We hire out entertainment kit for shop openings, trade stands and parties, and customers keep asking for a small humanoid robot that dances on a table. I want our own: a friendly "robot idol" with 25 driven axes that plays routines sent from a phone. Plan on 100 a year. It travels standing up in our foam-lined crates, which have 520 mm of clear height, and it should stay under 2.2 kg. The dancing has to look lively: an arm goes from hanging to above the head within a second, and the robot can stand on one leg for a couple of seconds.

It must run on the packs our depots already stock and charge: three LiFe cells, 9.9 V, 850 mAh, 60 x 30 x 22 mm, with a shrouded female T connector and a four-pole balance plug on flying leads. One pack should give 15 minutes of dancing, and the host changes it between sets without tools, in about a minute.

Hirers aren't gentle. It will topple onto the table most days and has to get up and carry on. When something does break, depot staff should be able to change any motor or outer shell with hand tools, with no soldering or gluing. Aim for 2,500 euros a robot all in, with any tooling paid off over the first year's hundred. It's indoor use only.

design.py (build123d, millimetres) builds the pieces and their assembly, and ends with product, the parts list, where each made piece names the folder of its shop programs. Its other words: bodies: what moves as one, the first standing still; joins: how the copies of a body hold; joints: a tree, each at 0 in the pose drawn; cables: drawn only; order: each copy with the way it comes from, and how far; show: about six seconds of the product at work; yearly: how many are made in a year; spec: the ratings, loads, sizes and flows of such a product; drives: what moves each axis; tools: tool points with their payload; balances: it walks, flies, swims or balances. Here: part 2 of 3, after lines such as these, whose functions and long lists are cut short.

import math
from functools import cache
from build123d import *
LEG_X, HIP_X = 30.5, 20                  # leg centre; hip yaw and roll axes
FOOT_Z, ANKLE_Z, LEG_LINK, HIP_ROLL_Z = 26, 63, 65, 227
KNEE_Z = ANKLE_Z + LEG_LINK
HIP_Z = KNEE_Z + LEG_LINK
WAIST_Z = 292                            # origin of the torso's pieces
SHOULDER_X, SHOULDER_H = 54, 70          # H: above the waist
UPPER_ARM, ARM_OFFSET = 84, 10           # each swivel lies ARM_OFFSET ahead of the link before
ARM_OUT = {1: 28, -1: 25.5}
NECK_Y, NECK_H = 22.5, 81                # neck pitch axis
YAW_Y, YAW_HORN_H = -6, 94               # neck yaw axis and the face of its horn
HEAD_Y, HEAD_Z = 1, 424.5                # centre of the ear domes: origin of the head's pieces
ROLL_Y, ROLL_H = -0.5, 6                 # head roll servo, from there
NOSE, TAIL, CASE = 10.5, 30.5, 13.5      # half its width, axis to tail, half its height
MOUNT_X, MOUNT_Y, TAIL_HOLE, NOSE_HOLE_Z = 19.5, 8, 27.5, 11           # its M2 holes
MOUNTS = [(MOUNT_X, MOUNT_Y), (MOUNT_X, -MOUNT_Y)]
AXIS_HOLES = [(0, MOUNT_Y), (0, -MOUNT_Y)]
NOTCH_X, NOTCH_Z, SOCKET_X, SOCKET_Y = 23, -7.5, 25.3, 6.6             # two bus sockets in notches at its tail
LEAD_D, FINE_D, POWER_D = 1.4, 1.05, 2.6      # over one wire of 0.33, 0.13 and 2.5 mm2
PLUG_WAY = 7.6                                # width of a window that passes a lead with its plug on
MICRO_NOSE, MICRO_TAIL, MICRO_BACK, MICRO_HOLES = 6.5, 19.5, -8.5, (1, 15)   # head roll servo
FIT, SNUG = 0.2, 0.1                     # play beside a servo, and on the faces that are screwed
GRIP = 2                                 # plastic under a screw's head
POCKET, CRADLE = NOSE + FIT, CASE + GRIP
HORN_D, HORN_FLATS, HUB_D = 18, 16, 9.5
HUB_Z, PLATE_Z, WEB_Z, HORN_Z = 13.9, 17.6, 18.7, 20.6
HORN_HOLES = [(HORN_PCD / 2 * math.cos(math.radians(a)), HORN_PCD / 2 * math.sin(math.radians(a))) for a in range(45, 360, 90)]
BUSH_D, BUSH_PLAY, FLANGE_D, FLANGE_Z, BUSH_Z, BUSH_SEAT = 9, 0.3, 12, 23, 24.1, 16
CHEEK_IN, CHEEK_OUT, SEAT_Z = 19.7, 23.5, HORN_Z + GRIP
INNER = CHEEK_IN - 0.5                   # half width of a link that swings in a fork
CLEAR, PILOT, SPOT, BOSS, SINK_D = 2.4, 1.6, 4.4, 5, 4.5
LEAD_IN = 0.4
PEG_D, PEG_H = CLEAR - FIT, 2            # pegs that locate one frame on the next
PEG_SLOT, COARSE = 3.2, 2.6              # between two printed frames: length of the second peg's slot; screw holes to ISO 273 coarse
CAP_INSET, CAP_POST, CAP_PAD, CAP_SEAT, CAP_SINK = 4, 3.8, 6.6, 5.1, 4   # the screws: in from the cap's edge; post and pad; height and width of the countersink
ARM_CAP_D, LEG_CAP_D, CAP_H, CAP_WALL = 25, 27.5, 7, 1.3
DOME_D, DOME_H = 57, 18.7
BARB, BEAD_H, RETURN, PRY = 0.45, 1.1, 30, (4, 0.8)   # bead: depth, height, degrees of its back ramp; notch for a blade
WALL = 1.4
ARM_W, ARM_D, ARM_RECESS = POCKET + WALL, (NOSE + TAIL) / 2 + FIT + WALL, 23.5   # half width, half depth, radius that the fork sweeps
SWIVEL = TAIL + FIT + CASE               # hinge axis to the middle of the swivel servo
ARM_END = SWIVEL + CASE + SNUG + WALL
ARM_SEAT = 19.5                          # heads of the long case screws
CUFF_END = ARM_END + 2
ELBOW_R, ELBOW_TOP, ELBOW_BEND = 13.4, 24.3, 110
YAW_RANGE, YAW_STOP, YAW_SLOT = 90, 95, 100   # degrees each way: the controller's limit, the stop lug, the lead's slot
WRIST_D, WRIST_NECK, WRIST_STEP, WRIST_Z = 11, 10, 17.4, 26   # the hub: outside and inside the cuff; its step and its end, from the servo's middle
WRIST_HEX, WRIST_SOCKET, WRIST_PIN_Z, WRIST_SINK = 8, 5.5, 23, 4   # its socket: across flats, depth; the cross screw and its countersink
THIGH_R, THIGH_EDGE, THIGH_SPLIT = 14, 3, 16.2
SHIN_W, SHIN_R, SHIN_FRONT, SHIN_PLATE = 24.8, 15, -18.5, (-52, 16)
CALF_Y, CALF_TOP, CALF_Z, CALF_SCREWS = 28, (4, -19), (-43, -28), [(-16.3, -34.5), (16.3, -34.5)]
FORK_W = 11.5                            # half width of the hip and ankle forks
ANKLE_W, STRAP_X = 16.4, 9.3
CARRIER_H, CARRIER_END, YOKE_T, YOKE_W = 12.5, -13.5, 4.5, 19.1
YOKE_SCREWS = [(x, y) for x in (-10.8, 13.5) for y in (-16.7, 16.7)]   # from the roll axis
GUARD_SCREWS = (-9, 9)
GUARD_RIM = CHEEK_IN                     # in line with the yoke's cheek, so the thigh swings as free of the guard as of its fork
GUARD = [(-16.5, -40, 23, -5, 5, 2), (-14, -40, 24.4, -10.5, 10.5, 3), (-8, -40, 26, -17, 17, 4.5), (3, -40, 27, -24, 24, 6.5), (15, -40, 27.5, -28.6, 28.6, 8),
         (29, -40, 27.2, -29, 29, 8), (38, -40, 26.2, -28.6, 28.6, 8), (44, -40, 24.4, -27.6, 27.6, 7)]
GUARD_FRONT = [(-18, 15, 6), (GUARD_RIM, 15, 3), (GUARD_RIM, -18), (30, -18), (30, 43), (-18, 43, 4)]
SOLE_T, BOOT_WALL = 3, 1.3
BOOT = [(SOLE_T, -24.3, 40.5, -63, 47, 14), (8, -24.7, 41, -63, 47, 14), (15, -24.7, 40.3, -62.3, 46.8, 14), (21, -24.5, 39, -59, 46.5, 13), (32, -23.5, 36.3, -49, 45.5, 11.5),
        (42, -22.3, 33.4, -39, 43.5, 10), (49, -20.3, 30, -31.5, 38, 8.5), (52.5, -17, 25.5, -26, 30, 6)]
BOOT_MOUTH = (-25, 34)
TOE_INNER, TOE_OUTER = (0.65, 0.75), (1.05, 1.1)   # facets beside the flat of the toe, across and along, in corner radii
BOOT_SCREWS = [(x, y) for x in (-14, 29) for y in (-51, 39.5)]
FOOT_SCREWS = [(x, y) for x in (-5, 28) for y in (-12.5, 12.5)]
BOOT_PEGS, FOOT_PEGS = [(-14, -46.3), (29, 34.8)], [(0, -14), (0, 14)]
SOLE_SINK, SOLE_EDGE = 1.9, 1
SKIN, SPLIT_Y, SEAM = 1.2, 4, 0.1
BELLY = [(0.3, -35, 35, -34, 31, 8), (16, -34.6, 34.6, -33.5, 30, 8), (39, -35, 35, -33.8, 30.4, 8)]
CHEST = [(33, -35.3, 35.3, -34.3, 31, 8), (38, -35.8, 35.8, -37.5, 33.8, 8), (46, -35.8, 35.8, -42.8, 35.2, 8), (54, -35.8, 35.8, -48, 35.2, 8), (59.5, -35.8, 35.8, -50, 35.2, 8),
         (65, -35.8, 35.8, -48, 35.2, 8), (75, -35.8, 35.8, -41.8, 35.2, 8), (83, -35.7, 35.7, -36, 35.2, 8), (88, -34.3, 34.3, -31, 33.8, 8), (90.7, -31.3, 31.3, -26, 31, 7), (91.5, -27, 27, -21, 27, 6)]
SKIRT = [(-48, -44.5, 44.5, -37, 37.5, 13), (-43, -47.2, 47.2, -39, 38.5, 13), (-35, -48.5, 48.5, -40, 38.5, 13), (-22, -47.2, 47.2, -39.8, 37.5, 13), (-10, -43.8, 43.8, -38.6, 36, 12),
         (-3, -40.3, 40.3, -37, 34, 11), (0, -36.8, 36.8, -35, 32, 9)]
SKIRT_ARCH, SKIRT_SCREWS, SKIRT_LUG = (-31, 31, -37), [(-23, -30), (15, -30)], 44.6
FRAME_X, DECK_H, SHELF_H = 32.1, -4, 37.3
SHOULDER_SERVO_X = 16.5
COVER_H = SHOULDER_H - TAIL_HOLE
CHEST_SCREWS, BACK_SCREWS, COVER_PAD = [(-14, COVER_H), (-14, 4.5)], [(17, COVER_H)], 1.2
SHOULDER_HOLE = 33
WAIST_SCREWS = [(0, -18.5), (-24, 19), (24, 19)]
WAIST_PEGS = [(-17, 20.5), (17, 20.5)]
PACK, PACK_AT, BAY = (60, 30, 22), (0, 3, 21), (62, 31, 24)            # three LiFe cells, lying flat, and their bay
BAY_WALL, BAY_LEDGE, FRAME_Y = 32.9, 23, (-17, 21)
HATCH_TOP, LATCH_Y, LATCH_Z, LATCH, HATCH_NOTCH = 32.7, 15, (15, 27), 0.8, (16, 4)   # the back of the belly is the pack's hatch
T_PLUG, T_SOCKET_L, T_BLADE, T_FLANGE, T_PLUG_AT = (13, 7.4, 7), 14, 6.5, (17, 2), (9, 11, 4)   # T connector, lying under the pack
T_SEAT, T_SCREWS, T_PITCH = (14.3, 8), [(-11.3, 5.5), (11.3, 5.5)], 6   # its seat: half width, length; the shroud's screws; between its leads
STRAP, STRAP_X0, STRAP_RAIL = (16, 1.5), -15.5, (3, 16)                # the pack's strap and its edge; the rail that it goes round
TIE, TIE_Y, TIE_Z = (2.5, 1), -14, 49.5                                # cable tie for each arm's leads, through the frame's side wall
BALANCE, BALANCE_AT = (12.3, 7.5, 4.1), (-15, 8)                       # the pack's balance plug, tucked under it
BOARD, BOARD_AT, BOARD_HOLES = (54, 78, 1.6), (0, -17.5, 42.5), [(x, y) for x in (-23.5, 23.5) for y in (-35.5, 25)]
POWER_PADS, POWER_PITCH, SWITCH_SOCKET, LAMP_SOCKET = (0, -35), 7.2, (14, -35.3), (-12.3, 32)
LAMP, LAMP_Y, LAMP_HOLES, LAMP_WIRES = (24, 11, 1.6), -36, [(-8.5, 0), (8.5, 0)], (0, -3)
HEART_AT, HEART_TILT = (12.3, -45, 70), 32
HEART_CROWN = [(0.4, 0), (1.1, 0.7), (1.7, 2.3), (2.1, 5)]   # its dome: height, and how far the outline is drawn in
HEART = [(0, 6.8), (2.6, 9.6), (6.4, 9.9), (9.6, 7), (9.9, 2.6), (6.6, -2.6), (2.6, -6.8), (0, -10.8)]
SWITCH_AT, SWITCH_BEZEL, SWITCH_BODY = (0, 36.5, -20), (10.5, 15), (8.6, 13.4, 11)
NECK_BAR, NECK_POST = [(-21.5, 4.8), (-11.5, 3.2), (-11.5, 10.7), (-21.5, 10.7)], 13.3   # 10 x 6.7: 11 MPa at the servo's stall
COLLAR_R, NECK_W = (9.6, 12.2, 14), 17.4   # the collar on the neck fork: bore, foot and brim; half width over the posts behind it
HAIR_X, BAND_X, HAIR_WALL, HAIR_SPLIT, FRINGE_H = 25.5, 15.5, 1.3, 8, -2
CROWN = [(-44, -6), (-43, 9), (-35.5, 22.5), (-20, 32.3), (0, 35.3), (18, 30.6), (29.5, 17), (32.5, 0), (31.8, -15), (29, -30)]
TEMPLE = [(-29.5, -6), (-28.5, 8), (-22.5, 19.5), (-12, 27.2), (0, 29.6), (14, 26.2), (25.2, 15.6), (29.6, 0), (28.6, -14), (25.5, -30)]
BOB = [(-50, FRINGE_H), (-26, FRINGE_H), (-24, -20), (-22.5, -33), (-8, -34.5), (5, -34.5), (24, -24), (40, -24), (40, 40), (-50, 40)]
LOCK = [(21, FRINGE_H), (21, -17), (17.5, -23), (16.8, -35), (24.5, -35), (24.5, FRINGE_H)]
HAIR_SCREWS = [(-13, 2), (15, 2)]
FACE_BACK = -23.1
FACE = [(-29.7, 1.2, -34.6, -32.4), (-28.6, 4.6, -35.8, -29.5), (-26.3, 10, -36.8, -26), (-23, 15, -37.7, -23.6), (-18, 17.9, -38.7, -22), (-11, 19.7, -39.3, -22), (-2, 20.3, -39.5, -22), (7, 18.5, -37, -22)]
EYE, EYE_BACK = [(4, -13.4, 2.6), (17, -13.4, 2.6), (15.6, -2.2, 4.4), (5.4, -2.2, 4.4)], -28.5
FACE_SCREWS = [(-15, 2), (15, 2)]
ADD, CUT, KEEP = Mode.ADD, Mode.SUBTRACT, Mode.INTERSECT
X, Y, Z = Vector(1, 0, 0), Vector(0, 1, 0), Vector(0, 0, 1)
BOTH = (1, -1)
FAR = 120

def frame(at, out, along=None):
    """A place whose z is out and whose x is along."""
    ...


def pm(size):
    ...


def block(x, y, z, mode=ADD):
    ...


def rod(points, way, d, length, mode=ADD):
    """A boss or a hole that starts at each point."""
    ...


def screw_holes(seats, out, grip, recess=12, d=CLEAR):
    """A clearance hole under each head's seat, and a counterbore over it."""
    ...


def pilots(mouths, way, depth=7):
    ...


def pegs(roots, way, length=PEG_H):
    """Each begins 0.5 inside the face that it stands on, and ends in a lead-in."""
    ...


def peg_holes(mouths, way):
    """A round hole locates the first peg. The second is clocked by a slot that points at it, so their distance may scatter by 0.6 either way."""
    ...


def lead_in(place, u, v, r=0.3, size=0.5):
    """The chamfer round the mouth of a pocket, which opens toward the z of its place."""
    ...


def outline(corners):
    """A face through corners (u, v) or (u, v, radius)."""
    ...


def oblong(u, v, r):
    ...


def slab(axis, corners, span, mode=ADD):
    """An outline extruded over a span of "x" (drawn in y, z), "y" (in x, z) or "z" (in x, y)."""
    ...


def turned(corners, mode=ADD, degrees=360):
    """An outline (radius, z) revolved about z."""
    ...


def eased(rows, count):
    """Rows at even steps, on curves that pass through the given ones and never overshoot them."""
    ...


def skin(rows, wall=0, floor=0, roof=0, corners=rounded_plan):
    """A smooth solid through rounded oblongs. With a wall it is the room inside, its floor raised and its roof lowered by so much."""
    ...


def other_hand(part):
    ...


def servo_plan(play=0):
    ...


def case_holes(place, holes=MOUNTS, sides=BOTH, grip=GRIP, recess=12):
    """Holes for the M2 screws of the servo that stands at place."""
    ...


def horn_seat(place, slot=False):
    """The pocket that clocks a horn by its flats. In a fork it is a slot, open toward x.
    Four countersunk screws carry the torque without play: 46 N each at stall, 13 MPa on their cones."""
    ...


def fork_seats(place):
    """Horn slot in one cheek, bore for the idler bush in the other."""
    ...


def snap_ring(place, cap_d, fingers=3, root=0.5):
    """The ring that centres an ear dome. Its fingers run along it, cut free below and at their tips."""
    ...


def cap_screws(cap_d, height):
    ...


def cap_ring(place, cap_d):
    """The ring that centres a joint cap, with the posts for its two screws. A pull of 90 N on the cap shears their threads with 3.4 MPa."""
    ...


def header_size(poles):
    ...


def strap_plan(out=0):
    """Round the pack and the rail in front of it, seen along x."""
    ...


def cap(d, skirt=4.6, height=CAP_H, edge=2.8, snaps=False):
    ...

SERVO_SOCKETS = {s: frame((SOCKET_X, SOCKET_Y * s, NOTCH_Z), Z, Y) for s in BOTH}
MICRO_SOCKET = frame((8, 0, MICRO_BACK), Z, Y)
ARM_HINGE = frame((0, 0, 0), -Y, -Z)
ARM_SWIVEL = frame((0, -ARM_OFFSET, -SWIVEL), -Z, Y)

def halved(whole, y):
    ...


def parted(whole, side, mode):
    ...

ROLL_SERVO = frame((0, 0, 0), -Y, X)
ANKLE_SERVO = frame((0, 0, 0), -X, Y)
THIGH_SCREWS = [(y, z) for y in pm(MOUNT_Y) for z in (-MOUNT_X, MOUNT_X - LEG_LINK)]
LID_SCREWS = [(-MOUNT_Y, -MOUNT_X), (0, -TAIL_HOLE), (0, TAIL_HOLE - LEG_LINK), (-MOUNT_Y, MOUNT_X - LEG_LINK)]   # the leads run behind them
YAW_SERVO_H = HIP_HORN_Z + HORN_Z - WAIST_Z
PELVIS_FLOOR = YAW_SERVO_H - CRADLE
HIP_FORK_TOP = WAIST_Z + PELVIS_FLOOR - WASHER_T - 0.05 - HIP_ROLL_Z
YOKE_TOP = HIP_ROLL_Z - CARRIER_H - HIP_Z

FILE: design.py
def make_hip_guard():
    """From the pitch axis."""
    under = YOKE_TOP - YOKE_T
    with BuildPart() as guard:
        add(skin(GUARD))
        slab("y", GUARD_FRONT, pm(40), KEEP)
        with BuildPart(mode=CUT):
            add(skin(GUARD, WALL, floor=WALL, roof=-1))
            block((GUARD_RIM, GUARD_RIM + SKIN), pm(40), (-20, 12), CUT)
            block((CHEEK_OUT, 40), pm(12.5), (under - 1, YOKE_TOP + 1), CUT)   # pad for its two screws
            for s in BOTH:   # ribs that bear on the yoke
                slab("z", [(-15, 40 * s), (-15, YOKE_W * s), (-4, YOKE_W * s), (1, 24.5 * s), (CHEEK_OUT + FIT, 24.5 * s), (CHEEK_OUT + FIT, 12 * s), (40, 12 * s), (40, 40 * s)], (under + 0.5, under + 2), CUT)
        block((GUARD_RIM - 1, GUARD_RIM + 2), pm(22), (11, 13), CUT)
        slab("x", [(-10.4, -10.4, 10.4), (10.4, -10.4, 10.4), (10.4, 13), (-10.4, 13)], (0, CHEEK_OUT + FIT), CUT)
        rod([(0, 0, 0)], X, FLANGE_D + 1, BUSH_Z + 0.4, CUT)
        screw_holes([(CHEEK_OUT + GRIP, y, under + YOKE_T / 2) for y in GUARD_SCREWS], X, GRIP)
    return guard.part


@cache
def thigh():
    """From the hip pitch axis; it is the same upside down, for the other leg."""
    r, inside = THIGH_R, INNER - SKIN
    with BuildPart() as shell:
        slab("x", oblong(pm(r), (-LEG_LINK - r, r), r), pm(INNER))
        fillet(shell.edges().group_by(Axis.X)[0] + shell.edges().group_by(Axis.X)[-1], THIGH_EDGE)
        with BuildPart(mode=CUT) as room:
            slab("x", oblong(pm(r - SKIN), (SKIN - LEG_LINK - r, r - SKIN), r - SKIN), pm(inside))
            fillet(room.edges().group_by(Axis.X)[0] + room.edges().group_by(Axis.X)[-1], THIGH_EDGE - SKIN)
        block((-inside, 0), pm(3), (TAIL + FIT - LEG_LINK, -TAIL - FIT))   # stop between the two servos
        for y, z in [(s * (POCKET + 1.2), z) for s in BOTH for z in (-4, -15, 15 - LEG_LINK, 4 - LEG_LINK)]:   # ribs that locate them
            near, far = y - math.copysign(1.2, y), y + math.copysign(1.2, y)
            slab("z", [(1 - inside, near), (1, near), (3, y), (3, far), (1 - inside, far)], (z - 0.6, z + 0.6))
        for s, screws in ((-1, THIGH_SCREWS), (1, LID_SCREWS)):
            rod([(s * CASE, y, z) for y, z in screws], X * s, 6.6, inside - CASE + 0.5)
            screw_holes([(s * CRADLE, y, z) for y, z in screws], X * s, GRIP)
            rod([(s * CASE, 0, z) for z in (0, -LEG_LINK)], X * s, BUSH_D + 0.6 if s > 0 else HORN_D + 1, 8, CUT)
        for z in (5, -LEG_LINK - 5):
            slab("y", oblong((7, inside - 0.6), (z - 3.5, z + 3.5), 1.5), (6, r + 1), CUT)   # the leads pass at the back
    return shell.part


def thigh_lid(play):
    """All that belongs to the lid: the outer side and its bosses."""
    with BuildPart() as side:
        block((THIGH_SPLIT - play, 30), pm(FAR), pm(FAR))
        rod([(CASE - 0.5, y, z) for y, z in LID_SCREWS], X, 7, 5)
    return side.part


def make_thigh():
    return parted(thigh(), thigh_lid(SEAM), CUT)


def make_thigh_lid():
    reach = THIGH_R - SKIN - SNUG - PEG_D / 2
    y, z = reach * math.sin(math.radians(25)), reach * math.cos(math.radians(25))
    with BuildPart() as lid:
        add(parted(thigh(), thigh_lid(0), KEEP))
        pegs([(INNER - SKIN, u, v) for u in pm(y) for v in (z, -LEG_LINK - z)], -X, 4)   # they enter the thigh's round ends
    return lid.part


@cache
def make_shin_left():
    """A double fork, from the knee axis."""
    r, front, (low, high), (calf_low, calf_high) = SHIN_R, SHIN_FRONT, SHIN_PLATE, CALF_Z
    with BuildPart() as shin:
        slab("x", [(front, high), (-10, high + 2.3, 4), (r, r - 1, r - 1), (r + 1, -14, 12), (CALF_Y, calf_high, 5), (CALF_Y, calf_low - 2, 6), (r, -58, 8),
                   (r, -LEG_LINK - r, r), (-r, -LEG_LINK - r, r), (-r, -60), (front, low)], pm(SHIN_W))
        slab("z", [(-SHIN_W, front, 5), (SHIN_W, front, 5), (SHIN_W, 40), (-SHIN_W, 40)], pm(FAR), KEEP)
        slab("z", [(-CHEEK_IN, front + WALL, 1.5), (CHEEK_IN, front + WALL, 1.5), (CHEEK_IN, 40), (-CHEEK_IN, 40)], pm(FAR), CUT)
        block(pm(CHEEK_IN), pm(30), (high, 30), CUT)
        block(pm(CHEEK_IN), pm(30), (-FAR, low), CUT)
        for s in BOTH:   # the cheeks rise to a ridge above the plate
            slab("y", [(s * x, high + z) for x, z in ((CHEEK_IN, 0), (CHEEK_IN + 2, 3), (SHIN_W - 2, 3), (SHIN_W, -1), (SHIN_W + 1, 5), (CHEEK_IN, 5))], pm(30), CUT)
        with BuildPart(mode=CUT):   # the cheeks are hollowed from within
            slab("x", [(-15, -17), (14, -17), (CALF_Y - 2, calf_high - 1, 3), (CALF_Y - 2, calf_low - 1, 3), (20, -49), (-15, -49)], pm(SHIN_W - WALL))
            slab("x", oblong(pm(r - 1.8), (1.8 - r - LEG_LINK, r - 1.8), r - 1.8), (0, SHIN_W - WALL))
            rod([(0, 0, z) for z in (0, -LEG_LINK)], X, FLANGE_D + 4, SHIN_W, CUT)
            rod([(0, y, z) for y in pm(LEG_CAP_D / 2 - CAP_INSET) for z in (0, -LEG_LINK)], X, BOSS, SHIN_W, CUT)   # columns behind the cap's screws
        block(pm(SHIN_W - 1), (front + 3, CALF_TOP[0] - FIT), (CALF_TOP[1] - 1.6, CALF_TOP[1]))
        block(pm(CHEEK_IN), (front + 1, front + 3), (CALF_TOP[1] - 1.6, CALF_TOP[1]))
        for x, z in CALF_SCREWS:
            block((x * 0.83, math.copysign(SHIN_W - 1, x)), (19, CALF_Y - GRIP), (z - 2.5, z + 2.5))
        pilots([(x, CALF_Y - GRIP, z) for x, z in CALF_SCREWS], -Y)
        for z, opens in ((0, Z), (-LEG_LINK, -Z)):
            rod([(-SEAT_Z, 0, z)], -X, LEG_CAP_D + 0.5, 4, CUT)   # the inner caps are sunk, to pass the other leg
            block((-SHIN_W, -SEAT_Z), (0, 20), (z - 2.5, z + 2.5), CUT)   # lets a blade reach the cap's notch from behind
            fork_seats(frame((0, 0, z), -X, opens))
            cap_ring(frame((-SEAT_Z, 0, z), -X, Y), LEG_CAP_D)
            cap_ring(frame((SHIN_W, 0, z), X, Y), LEG_CAP_D)
    return shin.part


def make_shin_right():
    return other_hand(make_shin_left())


def make_calf():
    (y, z), (low, high) = CALF_TOP, CALF_Z
    with BuildPart() as calf:
        slab("x", [(y, z), (CALF_Y, high, 3), (CALF_Y, low), (CALF_Y - GRIP, low), (CALF_Y - GRIP, high - 1.4), (y, z - 2.1)], pm(CHEEK_IN - FIT))
        block((-14, 14), (0, 11), (-30, 0), CUT)   # way for the lead
        screw_holes([(x, CALF_Y, z) for x, z in CALF_SCREWS], Y, GRIP)
    return calf.part


def make_ankle_bracket():
    """A cradle for the pitch servo on a fork for the roll servo, from the pitch axis."""
    w, under, roll = ANKLE_W, -CASE, FOOT_Z - ANKLE_Z
    with BuildPart() as bracket:
        slab("x", [(under, under), (NOTCH_X, under), (NOTCH_X, POCKET, 2), (12, POCKET), (7, -1), (under, -1)], pm(w))
        block(pm(STRAP_X), (under, 0), (-POCKET, 0), CUT)
        block(pm(w), (-CHEEK_OUT, NOTCH_X), (under, -POCKET))
        slab("z", oblong(pm(8), (-4, 14), 3), (under, -POCKET), CUT)
        for s in BOTH:
            slab("y", [(-FORK_W, under), (-FORK_W, roll - FORK_W, FORK_W), (FORK_W, roll - FORK_W, FORK_W), (FORK_W, under)], (s * CHEEK_IN, s * CHEEK_OUT))
        slab("x", servo_plan(FIT), pm(CASE + SNUG), CUT)
        rod([(-20, 0, 0)], X, HUB_D + 1.1, 40, CUT)
        lead_in(frame((0, 0, POCKET), Z, X), pm(CASE + SNUG), (0, TAIL), size=0.8)
        case_holes(ANKLE_SERVO, recess=2)
        fork_seats(frame((0, 0, roll), -Y, -Z))
    return bracket.part


def make_foot_frame():
    # Holds the roll servo over the sole, from the roll axis
    floor = SOLE_T - FOOT_Z
    with BuildPart() as stand:
        slab("z", oblong((-8, TAIL + 1.7), pm(CRADLE), 3), (floor, -POCKET))
        slab("z", oblong((-6, TAIL - 0.3), pm(CASE), 1), (floor, -POCKET - 1.8), CUT)
        slab("y", oblong((1, 22), (floor - 5, -POCKET - 3.5), 3), pm(20), CUT)
        slab("x", oblong(pm(8), (floor - 5, -POCKET - 3.5), 3), pm(40), CUT)
        rod([(x, y, floor) for x, y in FOOT_SCREWS], Z, BOSS, -floor - POCKET - 1)
        slab("y", [(4, -POCKET), (NOTCH_X, -POCKET), (NOTCH_X, POCKET, 2), (14, POCKET, 2)], pm(CRADLE))
        block((TAIL, TAIL + 1.7), pm(7), (-POCKET, -3))
        block((-NOSE, TAIL + FIT), pm(CASE + SNUG), (-POCKET, 20), CUT)
        lead_in(frame((0, 0, POCKET), Z, X), (0, TAIL), pm(CASE + SNUG), size=0.6)
        rod([(x, y, floor) for x, y in FOOT_PEGS], Z, 4, 3)
        pegs([(x, y, floor) for x, y in FOOT_PEGS], -Z)
        case_holes(ROLL_SERVO, recess=2)
        pilots([(x, y, floor) for x, y in FOOT_SCREWS], Z)
    return stand.part


def boot_plan(u, v, r, wall=0):
    """Round at the heel; the toe is a flat between two facets, with a crease at each side."""
    inner, outer, front, back, flank = u[0] + wall, u[1] - wall, v[0] + wall, v[1] - wall, 0.8 * r - wall
    (a, b), (c, d) = ([k * r - 0.6 * wall for k in facet] for facet in (TOE_INNER, TOE_OUTER))
    return [(inner + a, front, 3 - wall), (outer - c, front, 3 - wall), (outer, front + d, flank), (outer, back, r - wall), (inner, back, r - wall), (inner, front + b, flank)]


def sole_plan():
    _, x0, x1, y0, y1, r = BOOT[0]
    return boot_plan((x0, x1), (y0, y1), r)


@cache
def make_sole_left():
    with BuildPart() as sole:
        slab("z", sole_plan(), (0, SOLE_T))
        chamfer(sole.edges().group_by(Axis.Z)[0], SOLE_EDGE)
        screw_holes([(x, y, SOLE_SINK) for x, y in BOOT_SCREWS + FOOT_SCREWS], -Z, SOLE_T)
        rod([(x, y, 0) for x, y in BOOT_PEGS + FOOT_PEGS], Z, CLEAR, SOLE_T, CUT)
    return sole.part


def make_sole_right():
    return other_hand(make_sole_left())


@cache
def make_boot_left():
    front, rear = BOOT_MOUTH
    with BuildPart() as boot:
        add(skin(BOOT, corners=boot_plan))
        with BuildPart(mode=CUT):
            add(skin(BOOT, BOOT_WALL, floor=-1, roof=BOOT_WALL, corners=boot_plan))
            rod([(x, y, 0) for x, y in BOOT_SCREWS], Z, BOSS, 11, CUT)   # bosses, each on a rib to the toe or heel
            for x, y in BOOT_SCREWS:
                block((x - 0.8, x + 0.8), (y, 2 * y), (0, 11), CUT)
        slab("x", [(front, 60), (front, 45, 3), (-12, 33, 8), (6, 33, 8), (22, 44, 4), (rear, 44), (rear, 60)], (0, 50), CUT)
        slab("x", [(front, 60), (front, 35, 5), (rear, 35, 5), (rear, 60)], (-50, 0), CUT)
        rod([(x, y, SOLE_T) for x, y in BOOT_PEGS], Z, BOSS + 1, 2)
        pegs([(x, y, SOLE_T) for x, y in BOOT_PEGS], -Z)
        pilots([(x, y, SOLE_T) for x, y in BOOT_SCREWS], Z)
    return boot.part


def make_boot_right():
    return other_hand(make_boot_left())


# ---------------------------------------------------------------- Torso, from the waist
YAW_SERVOS = {s: frame((s * HIP_X, 0, YAW_SERVO_H), -Z, -Y) for s in BOTH}
SHOULDER_SERVOS = {s: frame((s * SHOULDER_SERVO_X, 0, SHOULDER_H), X * s, -Z) for s in BOTH}
NECK_SERVO = frame((0, NECK_Y, NECK_H), X, -Z)
MAIN_BOARD = frame(BOARD_AT, -Y, X)   # its sockets face the chest cover
LAMP_BOARD = frame((HEART_AT[0], LAMP_Y, HEART_AT[2] - 1.5), -Y, X)
HEART_PLACE = Pos(HEART_AT) * Rot(90 - HEART_TILT, 0, 0)
SWITCH_PLACE = frame(SWITCH_AT, Y, -X)
T_PLACE = frame(T_PLUG_AT, Y, X)
T_BACK = T_PLUG_AT[1] - T_PLUG[2]
SHROUD_Y = T_BACK + T_FLANGE[1]
DECK_TOP = DECK_H + 2.5
PACK_LOW, PACK_FRONT, PACK_REAR = PACK_AT[2] - PACK[2] / 2, PACK_AT[1] - PACK[1] / 2, PACK_AT[1] + PACK[1] / 2
TIE_X = FRAME_X - 1


def make_pelvis():
    # Holds the hip yaw servos
    floor, wall = PELVIS_FLOOR, POCKET + WALL
    with BuildPart() as pelvis:
        slab("z", oblong(pm(HIP_X + wall), (-TAIL - FIT - WALL, 15), 3), (floor, floor + GRIP))
        block(pm(HIP_X - wall), (-24, 2), (floor, floor + GRIP), CUT)
        block(pm(HIP_X - wall), (-22, -14), (DECK_H - GRIP, DECK_H))
        slab("z", oblong(pm(FRAME_X), (9, 24), 2), (DECK_H - GRIP, DECK_H))
        for s in BOTH:
            with Locations(YAW_SERVOS[s]):
                slab("z", oblong((-wall, TAIL + FIT + WALL), pm(wall), 3), (YAW_SERVO_H - DECK_H, CRADLE))
                slab("z", oblong((-POCKET, TAIL + FIT), pm(POCKET), 1.5), (-30, CASE), CUT)
                block((NOTCH_X - 1, 40), pm(20), (-30, -5), CUT)   # room for the plugs
                slab("y", oblong((-5, 14), (-10, 5), 3), pm(wall), CUT)
                rod([(0, 0, CASE)], Z, HORN_D + 1, GRIP, CUT)
            lead_in(frame((s * HIP_X, 0, DECK_H), Z, X), pm(POCKET), (-TAIL, POCKET), 1.5)
            case_holes(YAW_SERVOS[s], MOUNTS + [(TAIL_HOLE, 0)], (1,))
            root = HIP_X + POCKET
            for y, z in SKIRT_SCREWS:   # each lug is a bracket 6 thick on a post, from the floor up
                slab("y", [(s * x, h) for x, h in ((root, floor), (root + 3, floor), (SKIRT_LUG - 5, z - 3), (SKIRT_LUG, z - 3), (SKIRT_LUG, z + 3), (SKIRT_LUG - 5, z + 3), (root + 3, z + 7), (root, z + 12))], (y - 3, y + 3))
            rear = SKIRT_SCREWS[1][0]
            block((s * (root - 4), s * FRAME_X), (POCKET + FIT, rear + 3), (floor, DECK_H))   # the rear post ties floor, box and top plate
            pilots([(s * SKIRT_LUG, y, z) for y, z in SKIRT_SCREWS], -X * s, 7.5)
        screw_holes([(x, y, DECK_H - GRIP) for x, y in WAIST_SCREWS], -Z, GRIP, 2, COARSE)
        pegs([(x, y, DECK_H) for x, y in WAIST_PEGS], Z)
    return pelvis.part

def make_torso_frame():
    # Shoulder and neck servos above, the pack's bay below them, the main board in front
    inside, deck, seat, (front, rear) = SHOULDER_SERVO_X + CASE + SNUG, DECK_TOP, SHOULDER_H - TAIL - SNUG, FRAME_Y
    bay, stop, roof, board = BAY[0] / 2, PACK_AT[1] - BAY[1] / 2, PACK_LOW + BAY[2], BOARD_AT[1]
    (plug_x, _, plug_z), thick, (half, length), (rail_t, rail_h) = T_PLUG_AT, T_PLUG[1], T_SEAT, STRAP_RAIL
    with BuildPart() as chassis:
        block(pm(inside), (stop - WALL, stop), (deck, SHELF_H))
        slab("y", oblong(pm(BAY_LEDGE + 2), (deck - 5, roof), 4), (stop - 2, stop + 1), CUT)
        slab("z", oblong(pm(FRAME_X), (-21.5, 23.2), 2), (DECK_H, deck))
        block(pm(FRAME_X), (stop - WALL, rear), (SHELF_H, seat))
        for s in BOTH:
            block((s * inside, s * FRAME_X), (front, rear), (deck, SHOULDER_H - MOUNT_X + 3.5))
            block((s * inside, s * BAY_WALL), (-10, rear), (PACK_LOW - 2, SHELF_H))
            block((s * BAY_LEDGE, s * inside), (stop, rear), (PACK_LOW - WALL, PACK_LOW))
            block((s * 20, s * (20 + WALL)), (stop, rear), (roof, SHELF_H))
            slab("x", oblong((-7, LATCH_Y), (12.5, 31), 2.5), (s * 29, s * 35), CUT)   # the hatch latches behind this window's edge
            block(pm(inside), (s * POCKET, s * (POCKET + 1.2)), (SHELF_H, SHOULDER_H))
            slab("z", oblong((s * 6, s * 28), (-11, -3), 3), (DECK_H, deck), CUT)
            block((s * inside, s * FRAME_X), (TIE_Y, TIE_Y + TIE[1] + 0.6), (TIE_Z - TIE[0] / 2 - 0.3, TIE_Z + TIE[0] / 2 + 0.3), CUT)
        block(pm(bay), (stop, rear), (PACK_LOW, roof), CUT)
        lead_in(frame((0, rear, 0), Y, -X), pm(bay), (PACK_LOW, roof), size=0.8)
        with BuildPart():   # the strap draws the pack against this rail
            slab("x", strap_plan(), pm(FRAME_X - 1))
            block(pm(FRAME_X), (PACK_FRONT - rail_t, PACK_FRONT), (PACK_AT[2] - rail_h / 2, PACK_AT[2] + rail_h / 2), KEEP)
        block(pm(SHOULDER_SERVO_X - CASE - SNUG), pm(POCKET), (50, SHOULDER_H))
        slab("x", oblong(pm(7.5), (53, SHOULDER_H + 5), 3), pm(5), CUT)
        block(pm(10), pm(20), (SHELF_H, 48), CUT)   # the sockets and their leads
        for s in BOTH:
            slab("x", [(POCKET, SHELF_H), (rear, SHELF_H), (NECK_Y + NOSE - 0.2, 49), (NECK_Y + NOSE - 0.2, 65), (POCKET, 65)], (s * (CASE + SNUG), s * CRADLE))
            block((s * 7, s * CRADLE), (POCKET, NECK_Y + 8), (48.4, NECK_H - TAIL - SNUG))
            block((s * 17, s * 27), (POCKET, POCKET + 1.2), (56, SHOULDER_H), CUT)
            case_holes(SHOULDER_SERVOS[s], sides=(1,), recess=3)
            rod([(s * FRAME_X, 0, COVER_H)], -X * s, CLEAR, 3, CUT)
            covers = [(s * FRAME_X, y, z) for y, z in CHEST_SCREWS + BACK_SCREWS]
            rod(covers, -X * s, BOSS, 8)
            pilots(covers, -X * s, 7.5)
            lead_in(frame((s * SHOULDER_SERVO_X, 0, SHOULDER_H), Z, X), pm(CASE + SNUG), pm(POCKET))
            lead_in(frame((s * SHOULDER_SERVO_X, 0, SHOULDER_H - MOUNT_X + 3.5), Z, X), (min(0, s * (CASE + SNUG)), max(0, s * (CASE + SNUG))), pm(POCKET - 1))
        lead_in(frame((0, 0, 65), Z, X), pm(CASE + SNUG), (NECK_Y - NOSE + 1, NECK_Y + 15))
        block((-20, -CASE), (13, 13 + PLUG_WAY), (41, 47.5), CUT)   # the neck's lead is threaded through this
        for y in pm(SOCKET_Y):   # the neck servo's plugs go in through these
            block((-20, -CASE), (NECK_Y + y - PLUG_WAY / 2, NECK_Y + y + PLUG_WAY / 2), (NECK_H - SOCKET_X - 2.3, NECK_H - SOCKET_X + 2.3), CUT)
        case_holes(NECK_SERVO, recess=3)
        rod([(x, y, DECK_H) for x, y in WAIST_SCREWS], Z, BOSS, 7)
        pilots([(x, y, DECK_H) for x, y in WAIST_SCREWS], Z)
        peg_holes([(x, y, DECK_H) for x, y in WAIST_PEGS], Z)
        posts = [(MAIN_BOARD * Pos(x, y, 0)).position for x, y in BOARD_HOLES]
        rod([p for p in posts if p.Z > SHELF_H], Y, BOSS, -board - POCKET - 0.5)
        for p in posts:
            if p.Z < SHELF_H:
                block((p.X - 2.5, p.X + 2.5), (board, board + 6.5), (deck, p.Z + 2.5))
        pilots(posts, Y, 5.5)
        # The T plug drops into this seat from above, which takes no slack from its leads; the seat takes the push of plugging
        with Locations((plug_x, 0, 0)):
            block(pm(half), (SHROUD_Y - length, SHROUD_Y), (deck, plug_z + thick / 2))
            block(pm(T_FLANGE[0] / 2 + FIT), (T_BACK, SHROUD_Y), (plug_z - thick / 2, PACK_LOW), CUT)
            block(pm(T_PITCH / 2 + POWER_D), (SHROUD_Y - length, SHROUD_Y), (plug_z - thick / 2, PACK_LOW), CUT)
            lead_in(frame((0, 0, plug_z + thick / 2), Z, X), pm(T_FLANGE[0] / 2 + FIT), (T_BACK, SHROUD_Y + 1), size=LEAD_IN)
            pilots([(x, SHROUD_Y, z) for x, z in T_SCREWS], -Y)
        with Locations((*BALANCE_AT, deck)):   # pocket for the balance plug
            block(pm(BALANCE[0] / 2 + 1.5), (-BALANCE[1] / 2 - 1.5, BALANCE[1] / 2 + 1.5), (0, 1.2))
            block(pm(BALANCE[0] / 2 + FIT), pm(BALANCE[1] / 2 + FIT), (0, 2), CUT)
    return chassis.part


def make_plug_shroud():
    # Screwed over the T plug's flange, it takes the pull of unplugging, covers the blades and guides the socket
    (width, thick, _), (_, face, z), half = T_PLUG, T_PLUG_AT, T_SEAT[0]
    across, high, mouth, foot = pm(width / 2 + FIT), (z - thick / 2 - FIT, z + thick / 2 + FIT), face + T_BLADE + 1, DECK_TOP + FIT
    with BuildPart() as shroud:
        ear = [(half - 6.5, foot), (half, foot + 6.5, 1), (half, high[1] + 0.3, 1)]   # cut back below, to pass the waist screw's boss
        slab("y", ear + [(-x, *rest) for x, *rest in ear[::-1]], (SHROUD_Y, SHROUD_Y + GRIP))
        slab("y", oblong(pm(across[1] + SKIN), (foot, high[1] + SKIN), 1), (SHROUD_Y, mouth))
        block(across, (SHROUD_Y, mouth), high, CUT)
        lead_in(frame((0, mouth, 0), Y, -X), across, high, size=LEAD_IN)
        lead_in(frame((0, SHROUD_Y, 0), -Y, X), across, high, size=0.3)
        rod([(x, SHROUD_Y, h) for x, h in T_SCREWS], Y, CLEAR, GRIP, CUT)
    return shroud.part


def bare_board(size, holes):
    with BuildPart() as board:
        slab("z", oblong(pm(size[0] / 2), pm(size[1] / 2), 2), (0, size[2]))
        rod([(x, y, 0) for x, y in holes], Z, 2.2, size[2], CUT)
    return board.part


def make_main_board():
    with BuildPart() as board:
        add(bare_board(BOARD, BOARD_HOLES))
        rod([(POWER_PADS[0] + x, POWER_PADS[1], 0) for x in pm(POWER_PITCH / 2)], Z, 3, BOARD[2], CUT)   # for the pack's two leads
    return board.part


def make_lamp_board():
    return bare_board(LAMP, LAMP_HOLES)


def side_bosses(points, inner):
    """Left standing in the room inside a cover, on both sides."""
    for s in BOTH:
        rod([(s * inner, y, z) for y, z in points], X * s, 7, 8, CUT)


def side_holes(points, inner):
    for s in BOTH:
        screw_holes([(s * (inner + COVER_PAD), y, z) for y, z in points], X * s, COVER_PAD)


@cache
def torso_shell():
    screws = CHEST_SCREWS + BACK_SCREWS + [(0, COVER_H)]
    with BuildPart() as shell:
        add(skin(BELLY))
        add(skin(CHEST))
        with BuildPart(mode=CUT):
            add(skin(BELLY, SKIN, floor=-1))
            add(skin(CHEST, SKIN + FIT, floor=SKIN + FIT, roof=SKIN))
            side_bosses(screws, FRAME_X)
        rod([(-50, 0, SHOULDER_H)], X, SHOULDER_HOLE, 100, CUT)
        slab("z", oblong(pm(17.8), (YAW_Y - 16.2, 10), 3), (80, 100), CUT)
        slab("z", oblong(pm(BUSH_Z + 0.8), (-1, 32.4), 1.5), (82, 100), CUT)
        slab("y", oblong(pm(14.2), (82, 100), 1.5), (20, 40), CUT)
        side_holes(screws, FRAME_X)
    return shell.part


def heart_face(play=0):
    half = Edge.make_spline([(u, v) for u, v in HEART])
    face = Face(Wire([half, half.mirror(Plane.YZ)]))
    return face.scale(1 + play / 10) if play else face


def make_heart():
    """A domed red window over the status lamp."""
    with BuildPart() as heart:
        extrude(Pos(0, 0, -1) * heart_face(), 1 + HEART_CROWN[0][0], dir=Z)
        loft([Pos(0, 0, z) * heart_face(-inset) for z, inset in HEART_CROWN])
    return heart.part


def make_chest_cover():
    with BuildPart() as cover:
        add(halved(torso_shell(), (-FAR, SPLIT_Y - SEAM)))
        with BuildPart(mode=Mode.PRIVATE) as recess:
            extrude(Pos(0, 0, -1) * heart_face(0.2), 4, dir=Z)
            rod([(0, 1, -6)], Z, 8, 6)
        with Locations(HEART_PLACE):
            slab("z", [(-11.5, 11.5, 3), (11.5, 11.5, 3), (11.5, 0, 3), (0, -11, 2), (-11.5, 0, 3)], (-2.4, -1))
        mouths = [(LAMP_BOARD * Pos(x, y, LAMP[2])).position for x, y in LAMP_HOLES]
        rod(mouths, -Y, BOSS, 5.2)
        with Locations(HEART_PLACE):
            add(recess.part, mode=CUT)
        pilots(mouths, -Y, 4.9)
    return cover.part


def make_back_cover():
    with BuildPart() as cover:
        add(torso_shell())
        block(pm(FAR), (SPLIT_Y + SEAM, FAR), (HATCH_TOP + 2 * SEAM, FAR), KEEP)
    return cover.part


def make_pack_hatch():
    # The back of the belly, below the chest's step. Its sides spring over the frame with 6 N each; it pulls off by its notch with 12 to 20 N
    catch, (width, height) = BAY_WALL - LATCH, HATCH_NOTCH
    ramp, (x, face, z) = 1 / math.tan(math.radians(RETURN)), T_PLUG_AT
    with BuildPart() as hatch:
        add(skin(BELLY))
        with BuildPart(mode=CUT):
            add(skin(BELLY, SKIN, floor=-1))
            block((x - 4, x + 4), (face + T_SOCKET_L + 0.5, 40), (height + 0.5, z + T_PLUG[1] / 2), CUT)   # keeps the T socket on its blades
            for y, z in ((25.3, 18), (24, HATCH_TOP - WALL)):   # ribs stiffen it
                block(pm(40), (y, 40), (z, z + WALL + SEAM), CUT)
            for s in BOTH:
                crest = LATCH_Y - LATCH * ramp - 0.05
                slab("z", [(s * x, y) for x, y in ((catch + 2, crest + 2 * ramp), (catch, crest), (catch, crest - 1), (catch + 2, crest - 6))], LATCH_Z, CUT)
                block((s * 21, s * (21 + WALL)), (PACK_AT[1] + BAY[1] / 2, 40), (PACK_LOW + 1, PACK_LOW + 7), CUT)   # ribs that keep the pack in its bay
        block(pm(FAR), (SPLIT_Y + SEAM, FAR), (-1, HATCH_TOP), KEEP)
        slab("y", oblong(pm(width / 2), (-5, height), 2), (20, 40), CUT)
    return hatch.part


@cache
def skirt():
    front, rear, arch = SKIRT_ARCH
    with BuildPart() as shell:
        add(skin(SKIRT))
        with BuildPart(mode=CUT):
            add(skin(SKIRT, SKIN + FIT, floor=-1, roof=SKIN))
            side_bosses(SKIRT_SCREWS, SKIRT_LUG)
        slab("z", oblong(pm(FRAME_X + 0.5), (-30, 27), 5), (-3, 1), CUT)
        slab("x", [(front - 4, -52), (front + 2, arch, 5), (rear - 2, arch, 5), (rear + 4, -52)], pm(60), CUT)   # room for the hip guards as a leg swings out
        side_holes(SKIRT_SCREWS, SKIRT_LUG)
    return shell.part


def make_skirt_front():
    with BuildPart() as half:
        add(halved(skirt(), (-FAR, SPLIT_Y - SEAM)))
        with BuildPart(mode=CUT):   # centre crease
            block(pm(0.3), (-45, -30), (-50, -20))
            add(skin(SKIRT, 0.35, floor=-1), mode=CUT)
    return half.part


def make_skirt_rear():
    width, height, _ = SWITCH_BODY
    with BuildPart() as half:
        add(halved(skirt(), (SPLIT_Y + SEAM, FAR)))
        with Locations(SWITCH_PLACE):
            block(pm(7.5), pm(9.5), (-SKIN, 0))
            block(pm(SWITCH_BEZEL[0] / 2 + FIT), pm(SWITCH_BEZEL[1] / 2 + FIT), (0, 5), CUT)
            block(pm(width / 2 + SNUG), pm(height / 2 + SNUG), (-SKIN, 0), CUT)
            block(pm(6), pm(8.5), (-8, -SKIN), CUT)
    return half.part


# ---------------------------------------------------------------- Neck and head
NECK_YAW_SERVO = frame((0, YAW_Y - HEAD_Y, WAIST_Z + YAW_HORN_H + HORN_Z - HEAD_Z), -Z, Y)
HEAD_SERVO = frame((0, ROLL_Y, ROLL_H), -Y, Z)


def make_neck_fork():
    """From the pitch axis."""
    r, yaw, horn, (bore, foot, brim) = 10.7, YAW_Y - NECK_Y, YAW_HORN_H - NECK_H, COLLAR_R
    front, low = NECK_BAR[0]
    with BuildPart() as fork:
        # The blocks beside the neck are a collar and two posts behind it, so that the hair passes as the head rolls
        with Locations((0, yaw, horn)):
            turned([(0, -3.5), (foot, -3.5), (foot, -0.8), (brim, 6), (bore, 6), (bore, 1), (0, 1)])
        block(pm(8.5), (yaw - 20, yaw + 20), (horn + 1, horn + 7), CUT)
        for s in BOTH:
            slab("x", [(0, r), (front, r), (front, low), (-9, -3), (0, 0)], (s * CHEEK_IN, s * CHEEK_OUT))
            rod([(s * CHEEK_IN, 0, 0)], X * s, 2 * r, CHEEK_OUT - CHEEK_IN)
            slab("x", [(-14, 7.5), (-9.5, 7.5), (-3.5, 11), (-3.5, NECK_POST, 1), (-7.5, NECK_POST, 1), (-14, r)], (s * brim, s * NECK_W))
        slab("x", NECK_BAR, pm(CHEEK_IN))
        slab("x", [(yaw - 2, horn - 3.5), (front, low), (front, r), (yaw - 2, r)], pm(foot - 0.5))
        fork_seats(frame((0, 0, 0), X, -Z))
        horn_seat(frame((0, yaw, horn + HORN_Z), -Z, Y))
    return fork.part


def make_neck_cradle():
    # Sits on the yaw servo and carries the roll servo; from the centre of the ears
    top = NECK_YAW_SERVO.position.Z + CASE
    back = ROLL_Y - MICRO_BACK
    with BuildPart() as cradle:
        block(pm(POCKET + WALL), (-10, YAW_Y - HEAD_Y + NOTCH_X), (top - 10, top + GRIP))
        block(pm(POCKET), (-20, 30), (top - 11, top), CUT)
        slab("y", [(-POCKET - WALL, top), (POCKET + WALL, top), (5, ROLL_H + MICRO_TAIL - 1, 3), (-5, ROLL_H + MICRO_TAIL - 1, 3)], (back, back + GRIP))
        for s in BOTH:
            slab("x", [(-8, top), (back, top), (back, ROLL_H + 6), (0, ROLL_H + 6)], (s * (MICRO_NOSE + FIT), s * (MICRO_NOSE + FIT + WALL)))
        lead_in(frame((0, 0, top - 10), -Z, X), pm(POCKET), pm(30))
        case_holes(NECK_YAW_SERVO, sides=(-1,), recess=3)
        with Locations(HEAD_SERVO):
            screw_holes([(x, 0, MICRO_BACK - GRIP) for x in MICRO_HOLES], -Z, GRIP, 2)
            with Locations(MICRO_SOCKET):
                block(*[pm(size / 2 - FIT) for size in header_size(3)], (-4, 0), CUT)
    return cradle.part


def make_head_frame():
    # On the roll horn; carries face and hair
    side, back = HAIR_X - HAIR_WALL - SNUG, FACE_BACK + 3
    with BuildPart() as chassis:
        slab("y", [(-side, -4), (side, -4), (side, 7), (11, 9), (7, 17, 4), (-7, 17, 4), (-11, 9), (-side, 7)], (FACE_BACK, back))
        for s in BOTH:
            block((s * (side - 2), s * side), (back, 18.5), (-2, 6))
            rod([(s * side, y, z) for y, z in HAIR_SCREWS], -X * s, BOSS, 5)
            pilots([(s * side, y, z) for y, z in HAIR_SCREWS], -X * s, 5)
        horn_seat(HEAD_SERVO)
        screw_holes([(x, back, z) for x, z in FACE_SCREWS], Y, 3, 2)
    return chassis.part


def face_skin():
    sections = []
    for z, half, front, back in eased(FACE, 12):
        cheek = [(half * u, back + (front - back) * v, z) for u, v in ((1, 0), (0.94, 0.4), (0.68, 0.76), (0.3, 0.94))]
        curve = Edge.make_spline([*cheek, (0, front, z), *[(-x, y, z) for x, y, z in cheek[::-1]]], parameters=list(range(9)))
        sections.append(Wire([curve, Edge.make_line((-half, back, z), (half, back, z))]))
    return Solid.make_loft(sections)


def make_face_mask():
    with BuildPart() as mask:
        add(face_skin())
        block(pm(30), (FACE_BACK, 0), pm(40), CUT)
        nose = [Pos(0, 0, z) * outline([(-half, -37), (0, tip, 0.5), (half, -37)]) for z, half, tip in ((-16.5, 1.5, -39), (-14.5, 3.6, -42), (-4, 1.5, -39.4))]
        loft(nose, ruled=True)
        for s in BOTH:
            slab("y", [(10.5 * s + (x - 10.5) * 1.035 * s, -7.8 + (z + 7.8) * 1.035, r) for x, z, r in EYE], (-45, EYE_BACK), CUT)
        slab("y", oblong(pm(12), (-21, 12), 4), (-27, FACE_BACK), CUT)   # hollow behind
        slab("y", oblong(pm(9), (-0.5, 12), 2), (-33.5, FACE_BACK), CUT)
        slab("y", oblong(pm(9), (-21, -15), 2), (-33.5, FACE_BACK), CUT)
        pilots([(x, FACE_BACK, z) for x, z in FACE_SCREWS], -Y, 5.6)
    return mask.part


@cache
def make_eye_left():
    with BuildPart() as eye:
        slab("y", EYE, (-45, EYE_BACK))
        add(Pos(0, -0.3, 0) * face_skin(), mode=KEEP)
    return eye.part


def make_eye_right():
    return other_hand(make_eye_left())


def hair_section(x, profile, inset, low):
    points = [(x, y * (1 - inset / math.hypot(y, max(z, 0))), z * (1 - inset / math.hypot(y, z)) if z > 0 else z) for y, z in profile]
    corners = [points[-1], (x, points[-1][1], low), (x, points[0][1], low), points[0]]
    return Wire([Edge.make_spline(points, parameters=list(range(len(points)))), *[Edge.make_line(a, b) for a, b in zip(corners, corners[1:])]])


@cache
def hair():
    inner = HAIR_X - HAIR_WALL
    with BuildPart() as bob:
        add(Solid.make_loft([hair_section(x, p, i, -40) for x, p, i in ((-HAIR_X, TEMPLE, 0), (1 - BAND_X, CROWN, 0.6), (BAND_X - 1, CROWN, 0.6), (HAIR_X, TEMPLE, 0))], True))
        add(Solid.make_loft([hair_section(x, CROWN, i, -41) for x, i in ((-BAND_X, 0.4), (0, -0.3), (BAND_X, 0.4))]))
        add(Solid.make_loft([hair_section(x, p, i, -45) for x, p, i in ((-inner, TEMPLE, 0.7), (1.5 - BAND_X, CROWN, 1.7), (BAND_X - 1.5, CROWN, 1.7), (inner, TEMPLE, 0.7))], True), mode=CUT)
        for s in BOTH:
            slab("y", [(s * x, z) for x, z in LOCK], (-27, FACE_BACK + 3))
        block(pm(inner), (FACE_BACK - FIT, 0), (-4.3, 1), CUT)
        slab("x", BOB, pm(30), KEEP)
        for s in BOTH:
            snap_ring(frame((s * HAIR_X, 0, 0), X * s, Y), DOME_D, 5)
            screw_holes([(s * HAIR_X, y, z) for y, z in HAIR_SCREWS], X * s, HAIR_WALL, 1)
    return bob.part


def make_hair_front():
    return halved(hair(), (-FAR, HAIR_SPLIT - SEAM / 2))


def make_hair_rear():
    return halved(hair(), (HAIR_SPLIT + SEAM / 2, FAR))


def make_ear_dome():
    return cap(DOME_D, 4.5, DOME_H, 7, snaps=True)


# ---------------------------------------------------------------- Where each copy stands, what it moves with, and when it goes in
places, bodies, joints, joins, drives, order, cables = {}, {"torso": []}, [], [], [], [], []
STALL, MICRO_STALL, SPEED = 1.2, 0.29, 380   # N m and degrees a second on the 9.9 V pack; a servo holds a third of its stall torque for long
VOLTS, STALL_AMPS, MICRO_AMPS = 9.9, 1.5, 0.4   # a servo's stall current follows from those, at 53% through motor and gears
SHOULDER_LIFT = 100   # the epaulette ends the roll; the arm goes on above it by shoulder pitch
NECK_NOD = (-30, 10)   # the hair's locks reach the chest just past 10 forward, so the rest of the 40 degrees lies backward
# A range is one servo's own. Limits that hang on the pose are kept by the routines: the legs meet each other, the arms meet the hips,
# a turned leg meets the skirt's hem sooner, and a rolled head the chest
CENTRE_SCREW, BUSH_SCREW, HORN_SCREW, CASE_SCREW, FRAME_SCREW = "Screw M3x6", "Screw M3x8", "Sunk screw M2x5", "Screw M2x6", "Tapping screw 2x6"


def way(place, direction):
    return (place * Pos(direction)).position - place.position


def listed(vector):
    return [round(v, 4) for v in vector]


def copy(piece, body, place):
    places.setdefault(piece, []).append(place)
    name = f"{piece}-{len(places[piece])}"
    bodies.setdefault(body, []).append(name)
    return name


class Stage:
    """A sub-assembly that is built on the bench; without a name, the robot itself."""

    def __init__(self, name=None):
        self.name, self.steps = name, [] if name else order

    def step(self, names, come=None, travel=40):
        self.steps.append({"put": names, **({"from": listed(come), "travel": travel} if come else {})})

    def put(self, piece, body, place, come=None, travel=40):
        name = copy(piece, body, place)
        self.step([name], come, travel)
        return name

    def tie(self, piece, place, onto):
        name = copy(piece, "torso", place)
        self.steps.append({"put": [name], "in_place": "tied"})
        joins.extend([name, other, "tie"] for other in onto)

    def fit(self, other, come, travel=60):
        groups.append({"group": other.name, "steps": other.steps})
        self.step(["@" + other.name], come, travel)

    def screws(self, piece, body, place, seats, out):
        self.step([copy(piece, body, place * frame(p, out)) for p in seats], way(place, out), 14)

    def plug(self, body, socket, seat, piece="Bus plug"):
        joins.append([self.put(piece, body, seat, way(seat, -Z), 8), socket, "press"])   # plugged in by hand and held by its contacts

    def connect(self, joint, sides=BOTH):
        """The free ends of leads go into a servo that is fitted and whose sockets lie open."""
        body, case, seats = sockets[joint]
        for s in sides:
            self.plug(body, case, seats[s])

    def servo(self, joint, on, place, span, axis, come=None, horn=None, plugs=(), micro=False, travel=50):
        """Adds an axis and its servo. The body that it moves takes the joint's name. Only sockets that get covered take their plugs now;
        a lead's other end stays free, and is laid and plugged later."""
        case_on, shaft_on = (on, joint) if isinstance(on, str) else (joint, on[0])
        kind = "Micro servo" if micro else "Servo"
        unit = Stage(joint + " servo")
        pair = [copy(kind + " case", case_on, place), copy(kind + " shaft", shaft_on, horn or place)]
        unit.step(pair)
        sockets[joint] = case_on, pair[0], {s: place * seat for s, seat in ({1: MICRO_SOCKET} if micro else SERVO_SOCKETS).items()}
        unit.connect(joint, plugs)
        self.fit(unit, come, travel)
        joints.append({"name": joint, "type": "hinge", "on": on if isinstance(on, str) else on[0], "moves": joint, "at": listed(place.position), "axis": listed(axis), "range": list(span)})
        stall = MICRO_STALL if micro else STALL
        drives.append({"joint": joint, "by": pair, "rated": round(stall / 3, 2), "peak": stall, "speed": SPEED})

    def case_screws(self, body, place, holes=MOUNTS, sides=BOTH, grip=GRIP, piece=CASE_SCREW):
        for side in sides:
            self.screws(piece, body, place, [(x, y, side * (CASE + grip)) for x, y in holes], Z * side)

    def horn(self, body, place, piece="Horn"):
        self.put(piece, body, place, way(place, Z), 15)
        self.screws(CENTRE_SCREW, body, place, [(0, 0, WEB_Z)], Z)

    def horn_screws(self, body, place):
        self.screws(HORN_SCREW, body, place, [(x, y, SEAT_Z) for x, y in HORN_HOLES], Z)

    def close_fork(self, fork_body, case_body, place):
        self.horn_screws(fork_body, place)
        self.put("Idler bush", case_body, place * Rot(180, 0, 0), way(place, -Z), 18)
        self.screws(BUSH_SCREW, case_body, place, [(0, 0, -BUSH_SEAT)], -Z)

    def cap(self, piece, body, place, d):
        self.put(piece, body, place, way(place, Z), 10)
        self.screws("Sunk tapping screw 2x6", body, place, cap_screws(d, CAP_SEAT - 0.1), Z)

    def snap(self, piece, body, place, onto):
        name = self.put(piece, body, place, way(place, Z), 10)
        joins.extend([name, ring, "snap"] for ring in onto)


groups, sockets, headers, robot = [], {}, [], Stage()
WAIST, HEAD = Pos(0, 0, WAIST_Z), Pos(0, HEAD_Y, HEAD_Z)
QUARTER = Rot(0, 0, 90)


def half_turn(s):
    """Pieces that are alike front and back serve the right side turned round."""
    return Rot(0, 0, 90 - 90 * s)


def lay_foot(s, side):
    foot, ankle = f"{side} ankle roll", f"{side} ankle pitch"
    ground, axis = Pos(s * LEG_X, 0, 0), Pos(s * LEG_X, 0, FOOT_Z)
    roll, pitch = axis * frame((0, 0, 0), -Y, X * s), Pos(s * LEG_X, 0, ANKLE_Z) * frame((0, 0, 0), -X * s, Y)
    fork = axis * frame((0, 0, 0), -Y, -Z)
    stage = Stage(f"{side} foot")
    stage.put(f"Sole {side}", foot, ground)
    stage.put("Foot frame", foot, axis * half_turn(s), Z)
    stage.screws(FRAME_SCREW, foot, ground, [(s * x, y, SOLE_SINK) for x, y in FOOT_SCREWS], -Z)
    stage.servo(foot, [ankle], roll, (-25, 25), -Y * s, Z, fork, (s,))
    stage.case_screws(foot, roll)
    stage.horn(ankle, fork)
    stage.put("Ankle bracket", ankle, Pos(s * LEG_X, 0, ANKLE_Z), Z)
    stage.close_fork(ankle, foot, fork)
    stage.put(f"Boot {side}", foot, ground, Z, 80)
    stage.screws(FRAME_SCREW, foot, ground, [(s * x, y, SOLE_SINK) for x, y in BOOT_SCREWS], -Z)
    stage.servo(ankle, [f"{side} knee"], pitch, (-45, 45), X, Z, pitch * QUARTER)
    stage.case_screws(ankle, pitch)
    stage.horn(f"{side} knee", pitch * QUARTER)
    return stage, pitch * QUARTER


def lay_leg(s, side):
    yaw, hip, thigh_body, shin = (f"{side} {name}" for name in ("hip yaw", "hip roll", "hip pitch", "knee"))
    top, knee_at, roll_at = Pos(s * LEG_X, 0, HIP_Z), Pos(s * LEG_X, 0, KNEE_Z), Pos(s * HIP_X, 0, HIP_ROLL_Z)
    pitch, knee = top * frame((0, 0, 0), -X * s, -Z), knee_at * frame((0, 0, 0), -X * s, Z)
    roll, fork = roll_at * frame((0, 0, 0), -Y, X * s), roll_at * frame((0, 0, 0), -Y, -Z)

    leg = Stage(f"{side} leg")
    shell = top if s > 0 else knee_at * Rot(0, 180, 0)
    leg.put("Thigh", thigh_body, shell)
    leg.servo(thigh_body, [hip], pitch, (-25, 70), -X, X * s, plugs=(-s,))
    leg.servo(shin, thigh_body, knee, (0, 110), X, X * s, plugs=BOTH)
    leg.put("Thigh lid", thigh_body, shell, X * s)
    for face, screws in ((-1, THIGH_SCREWS), (1, LID_SCREWS)):
        leg.screws(CASE_SCREW, thigh_body, shell, [(face * CRADLE, y, z) for y, z in screws], X * face)
    for place, body in ((pitch, hip), (knee, shin)):
        leg.horn(body, place)
    leg.put(f"Shin {side}", shin, knee_at, -Z, 50)
    leg.close_fork(shin, thigh_body, knee)
    leg.put("Calf", shin, knee_at, Y, 30)
    leg.screws(FRAME_SCREW, shin, knee_at, [(x, CALF_Y, z) for x, z in CALF_SCREWS], Y)
    foot, ankle = lay_foot(s, side)
    leg.fit(foot, -Z, 40)
    leg.close_fork(shin, f"{side} ankle pitch", ankle)
    leg.connect(f"{side} ankle pitch")
    for z in (0, -LEG_LINK):
        leg.cap("Leg cap", shin, knee_at * frame((-s * SEAT_Z, 0, z), -X * s, -Y), LEG_CAP_D)
        leg.cap("Leg cap", shin, knee_at * frame((s * SHIN_W, 0, z), X * s, -Y), LEG_CAP_D)

    carrier = Stage(f"{side} hip")
    carrier.put("Hip carrier", hip, roll_at * half_turn(s))
    carrier.servo(hip, [yaw], roll, (-10, 35), -Y * s, X * s, fork)
    carrier.case_screws(hip, roll)
    carrier.horn(yaw, fork)
    carrier.put("Hip yoke", hip, top * half_turn(s), -Z)
    for piece, seats, grip in ((FRAME_SCREW, YOKE_SCREWS[:2], GRIP), ("Tapping screw 2x10", YOKE_SCREWS[2:], YOKE_T)):
        carrier.screws(piece, hip, roll_at * half_turn(s), [(x, y, -CARRIER_H - grip) for x, y in seats], -Z)
    leg.fit(carrier, Z, 40)
    leg.close_fork(hip, thigh_body, pitch)

    swivel = WAIST * YAW_SERVOS[s]
    robot.put("Thrust washer", yaw, Pos(s * HIP_X, 0, HIP_ROLL_Z + HIP_FORK_TOP), -Z, 15)
    robot.put("Hip fork", yaw, roll_at, -Z, 20)
    robot.horn_screws(yaw, swivel)
    robot.fit(leg, -Z, 45)
    robot.close_fork(yaw, hip, fork)
    robot.connect(hip)
    robot.connect(yaw)
    robot.put("Hip guard", hip, top * half_turn(s), X * s, 60)
    robot.screws("Tapping screw 2x8", hip, top * half_turn(s), [(CHEEK_OUT + GRIP, y, YOKE_TOP - YOKE_T / 2) for y in GUARD_SCREWS], X)


def lay_arm_frame(stage, s, rear, at, hinge, hinge_on, hinge_span, hinge_axis, hinge_horn, swivel):
    """The rear half takes a hinge servo and a swivel servo, which are linked by a short lead on the bench."""
    stage.put(rear if s > 0 else rear + " right", hinge, at)
    stage.servo(hinge, [hinge_on], at * ARM_HINGE, hinge_span, hinge_axis, -Y, hinge_horn, BOTH)
    stage.servo(swivel, hinge, at * ARM_SWIVEL, pm(YAW_RANGE), way(at, -Z) * s, -Y, plugs=(-s,))
    stage.case_screws(hinge, at * ARM_HINGE, [(TAIL_HOLE, 0)], (-1,), ARM_SEAT - CASE, "Screw M2x10")
    stage.screws("Sunk screw M2x6", hinge, at * ARM_SWIVEL, [(TAIL_HOLE, 0, ARM_END - SWIVEL)], Z)


def close_arm_frame(stage, at, hinge):
    stage.put("Arm front", hinge, at, -Y, 20)
    stage.case_screws(hinge, at * ARM_HINGE, [(TAIL_HOLE, 0)], (1,), ARM_SEAT - CASE, "Screw M2x10")
    stage.screws("Sunk screw M2x5", hinge, at, [(0, -ARM_D, -SWIVEL - NOSE_HOLE_Z)], -Y)

def lay_arm(s, side):
    shoulder, upper, elbow, forearm, hand = (f"{side} {name}" for name in ("shoulder pitch", "shoulder roll", "arm yaw", "elbow", "wrist"))
    joint = WAIST * Pos(s * SHOULDER_X, 0, SHOULDER_H)
    top = joint * Rot(0, -s * ARM_OUT[s], 0)
    middle = top * Pos(0, -ARM_OFFSET, -UPPER_ARM)
    wrist, down = middle * ARM_SWIVEL, way(top, -Z)

    lower = Stage(f"{side} forearm")
    lay_arm_frame(lower, s, "Forearm rear", middle, forearm, elbow, (0, ELBOW_BEND), Y * s, middle * ARM_HINGE, hand)
    close_arm_frame(lower, middle, forearm)
    lower.horn(elbow, middle * ARM_HINGE)
    lower.put(f"Cuff {side}", forearm, middle, down, 55)
    lower.case_screws(forearm, wrist, MOUNTS + AXIS_HOLES, (1,), CUFF_END - SWIVEL - CASE, "Sunk screw M2x8")
    lower.horn(hand, wrist, "Wrist hub")
    palm = middle * Pos(0, -ARM_OFFSET, -SWIVEL - WRIST_Z)
    lower.put(f"Hand {side}", hand, palm, down, 15)
    lower.screws("Sunk tapping screw 2x6", hand, wrist, [(WRIST_D / 2 - 0.1, 0, WRIST_PIN_Z)], X)

    arm = Stage(f"{side} arm")
    lay_arm_frame(arm, s, "Arm rear", top, upper, shoulder, (-ARM_OUT[s], SHOULDER_LIFT - ARM_OUT[s]), -Y * s, joint * ARM_HINGE, elbow)
    arm.horn(shoulder, joint * ARM_HINGE)
    arm.horn(elbow, top * ARM_SWIVEL)
    arm.put(f"Elbow fork {side}", elbow, middle, down, 15)
    arm.horn_screws(elbow, top * ARM_SWIVEL)
    arm.fit(lower, down, 35)
    arm.close_fork(elbow, forearm, middle * ARM_HINGE)
    close_arm_frame(arm, top, upper)   # over the forearm's lead; both of the arm's leads now hang from its top, and go through the shoulder fork

    robot.put(f"Shoulder fork {side}", shoulder, joint, X * s, 15)
    robot.horn_screws(shoulder, WAIST * SHOULDER_SERVOS[s])
    robot.fit(arm, -Z, 35)
    robot.close_fork(shoulder, upper, joint * ARM_HINGE)
    for face in BOTH:
        robot.cap("Arm cap", shoulder, joint * frame((0, face * CHEEK_OUT, 0), Y * face, Z), ARM_CAP_D)
        robot.cap("Arm cap", elbow, middle * frame((0, face * CHEEK_OUT, 0), Y * face, Z), ARM_CAP_D)
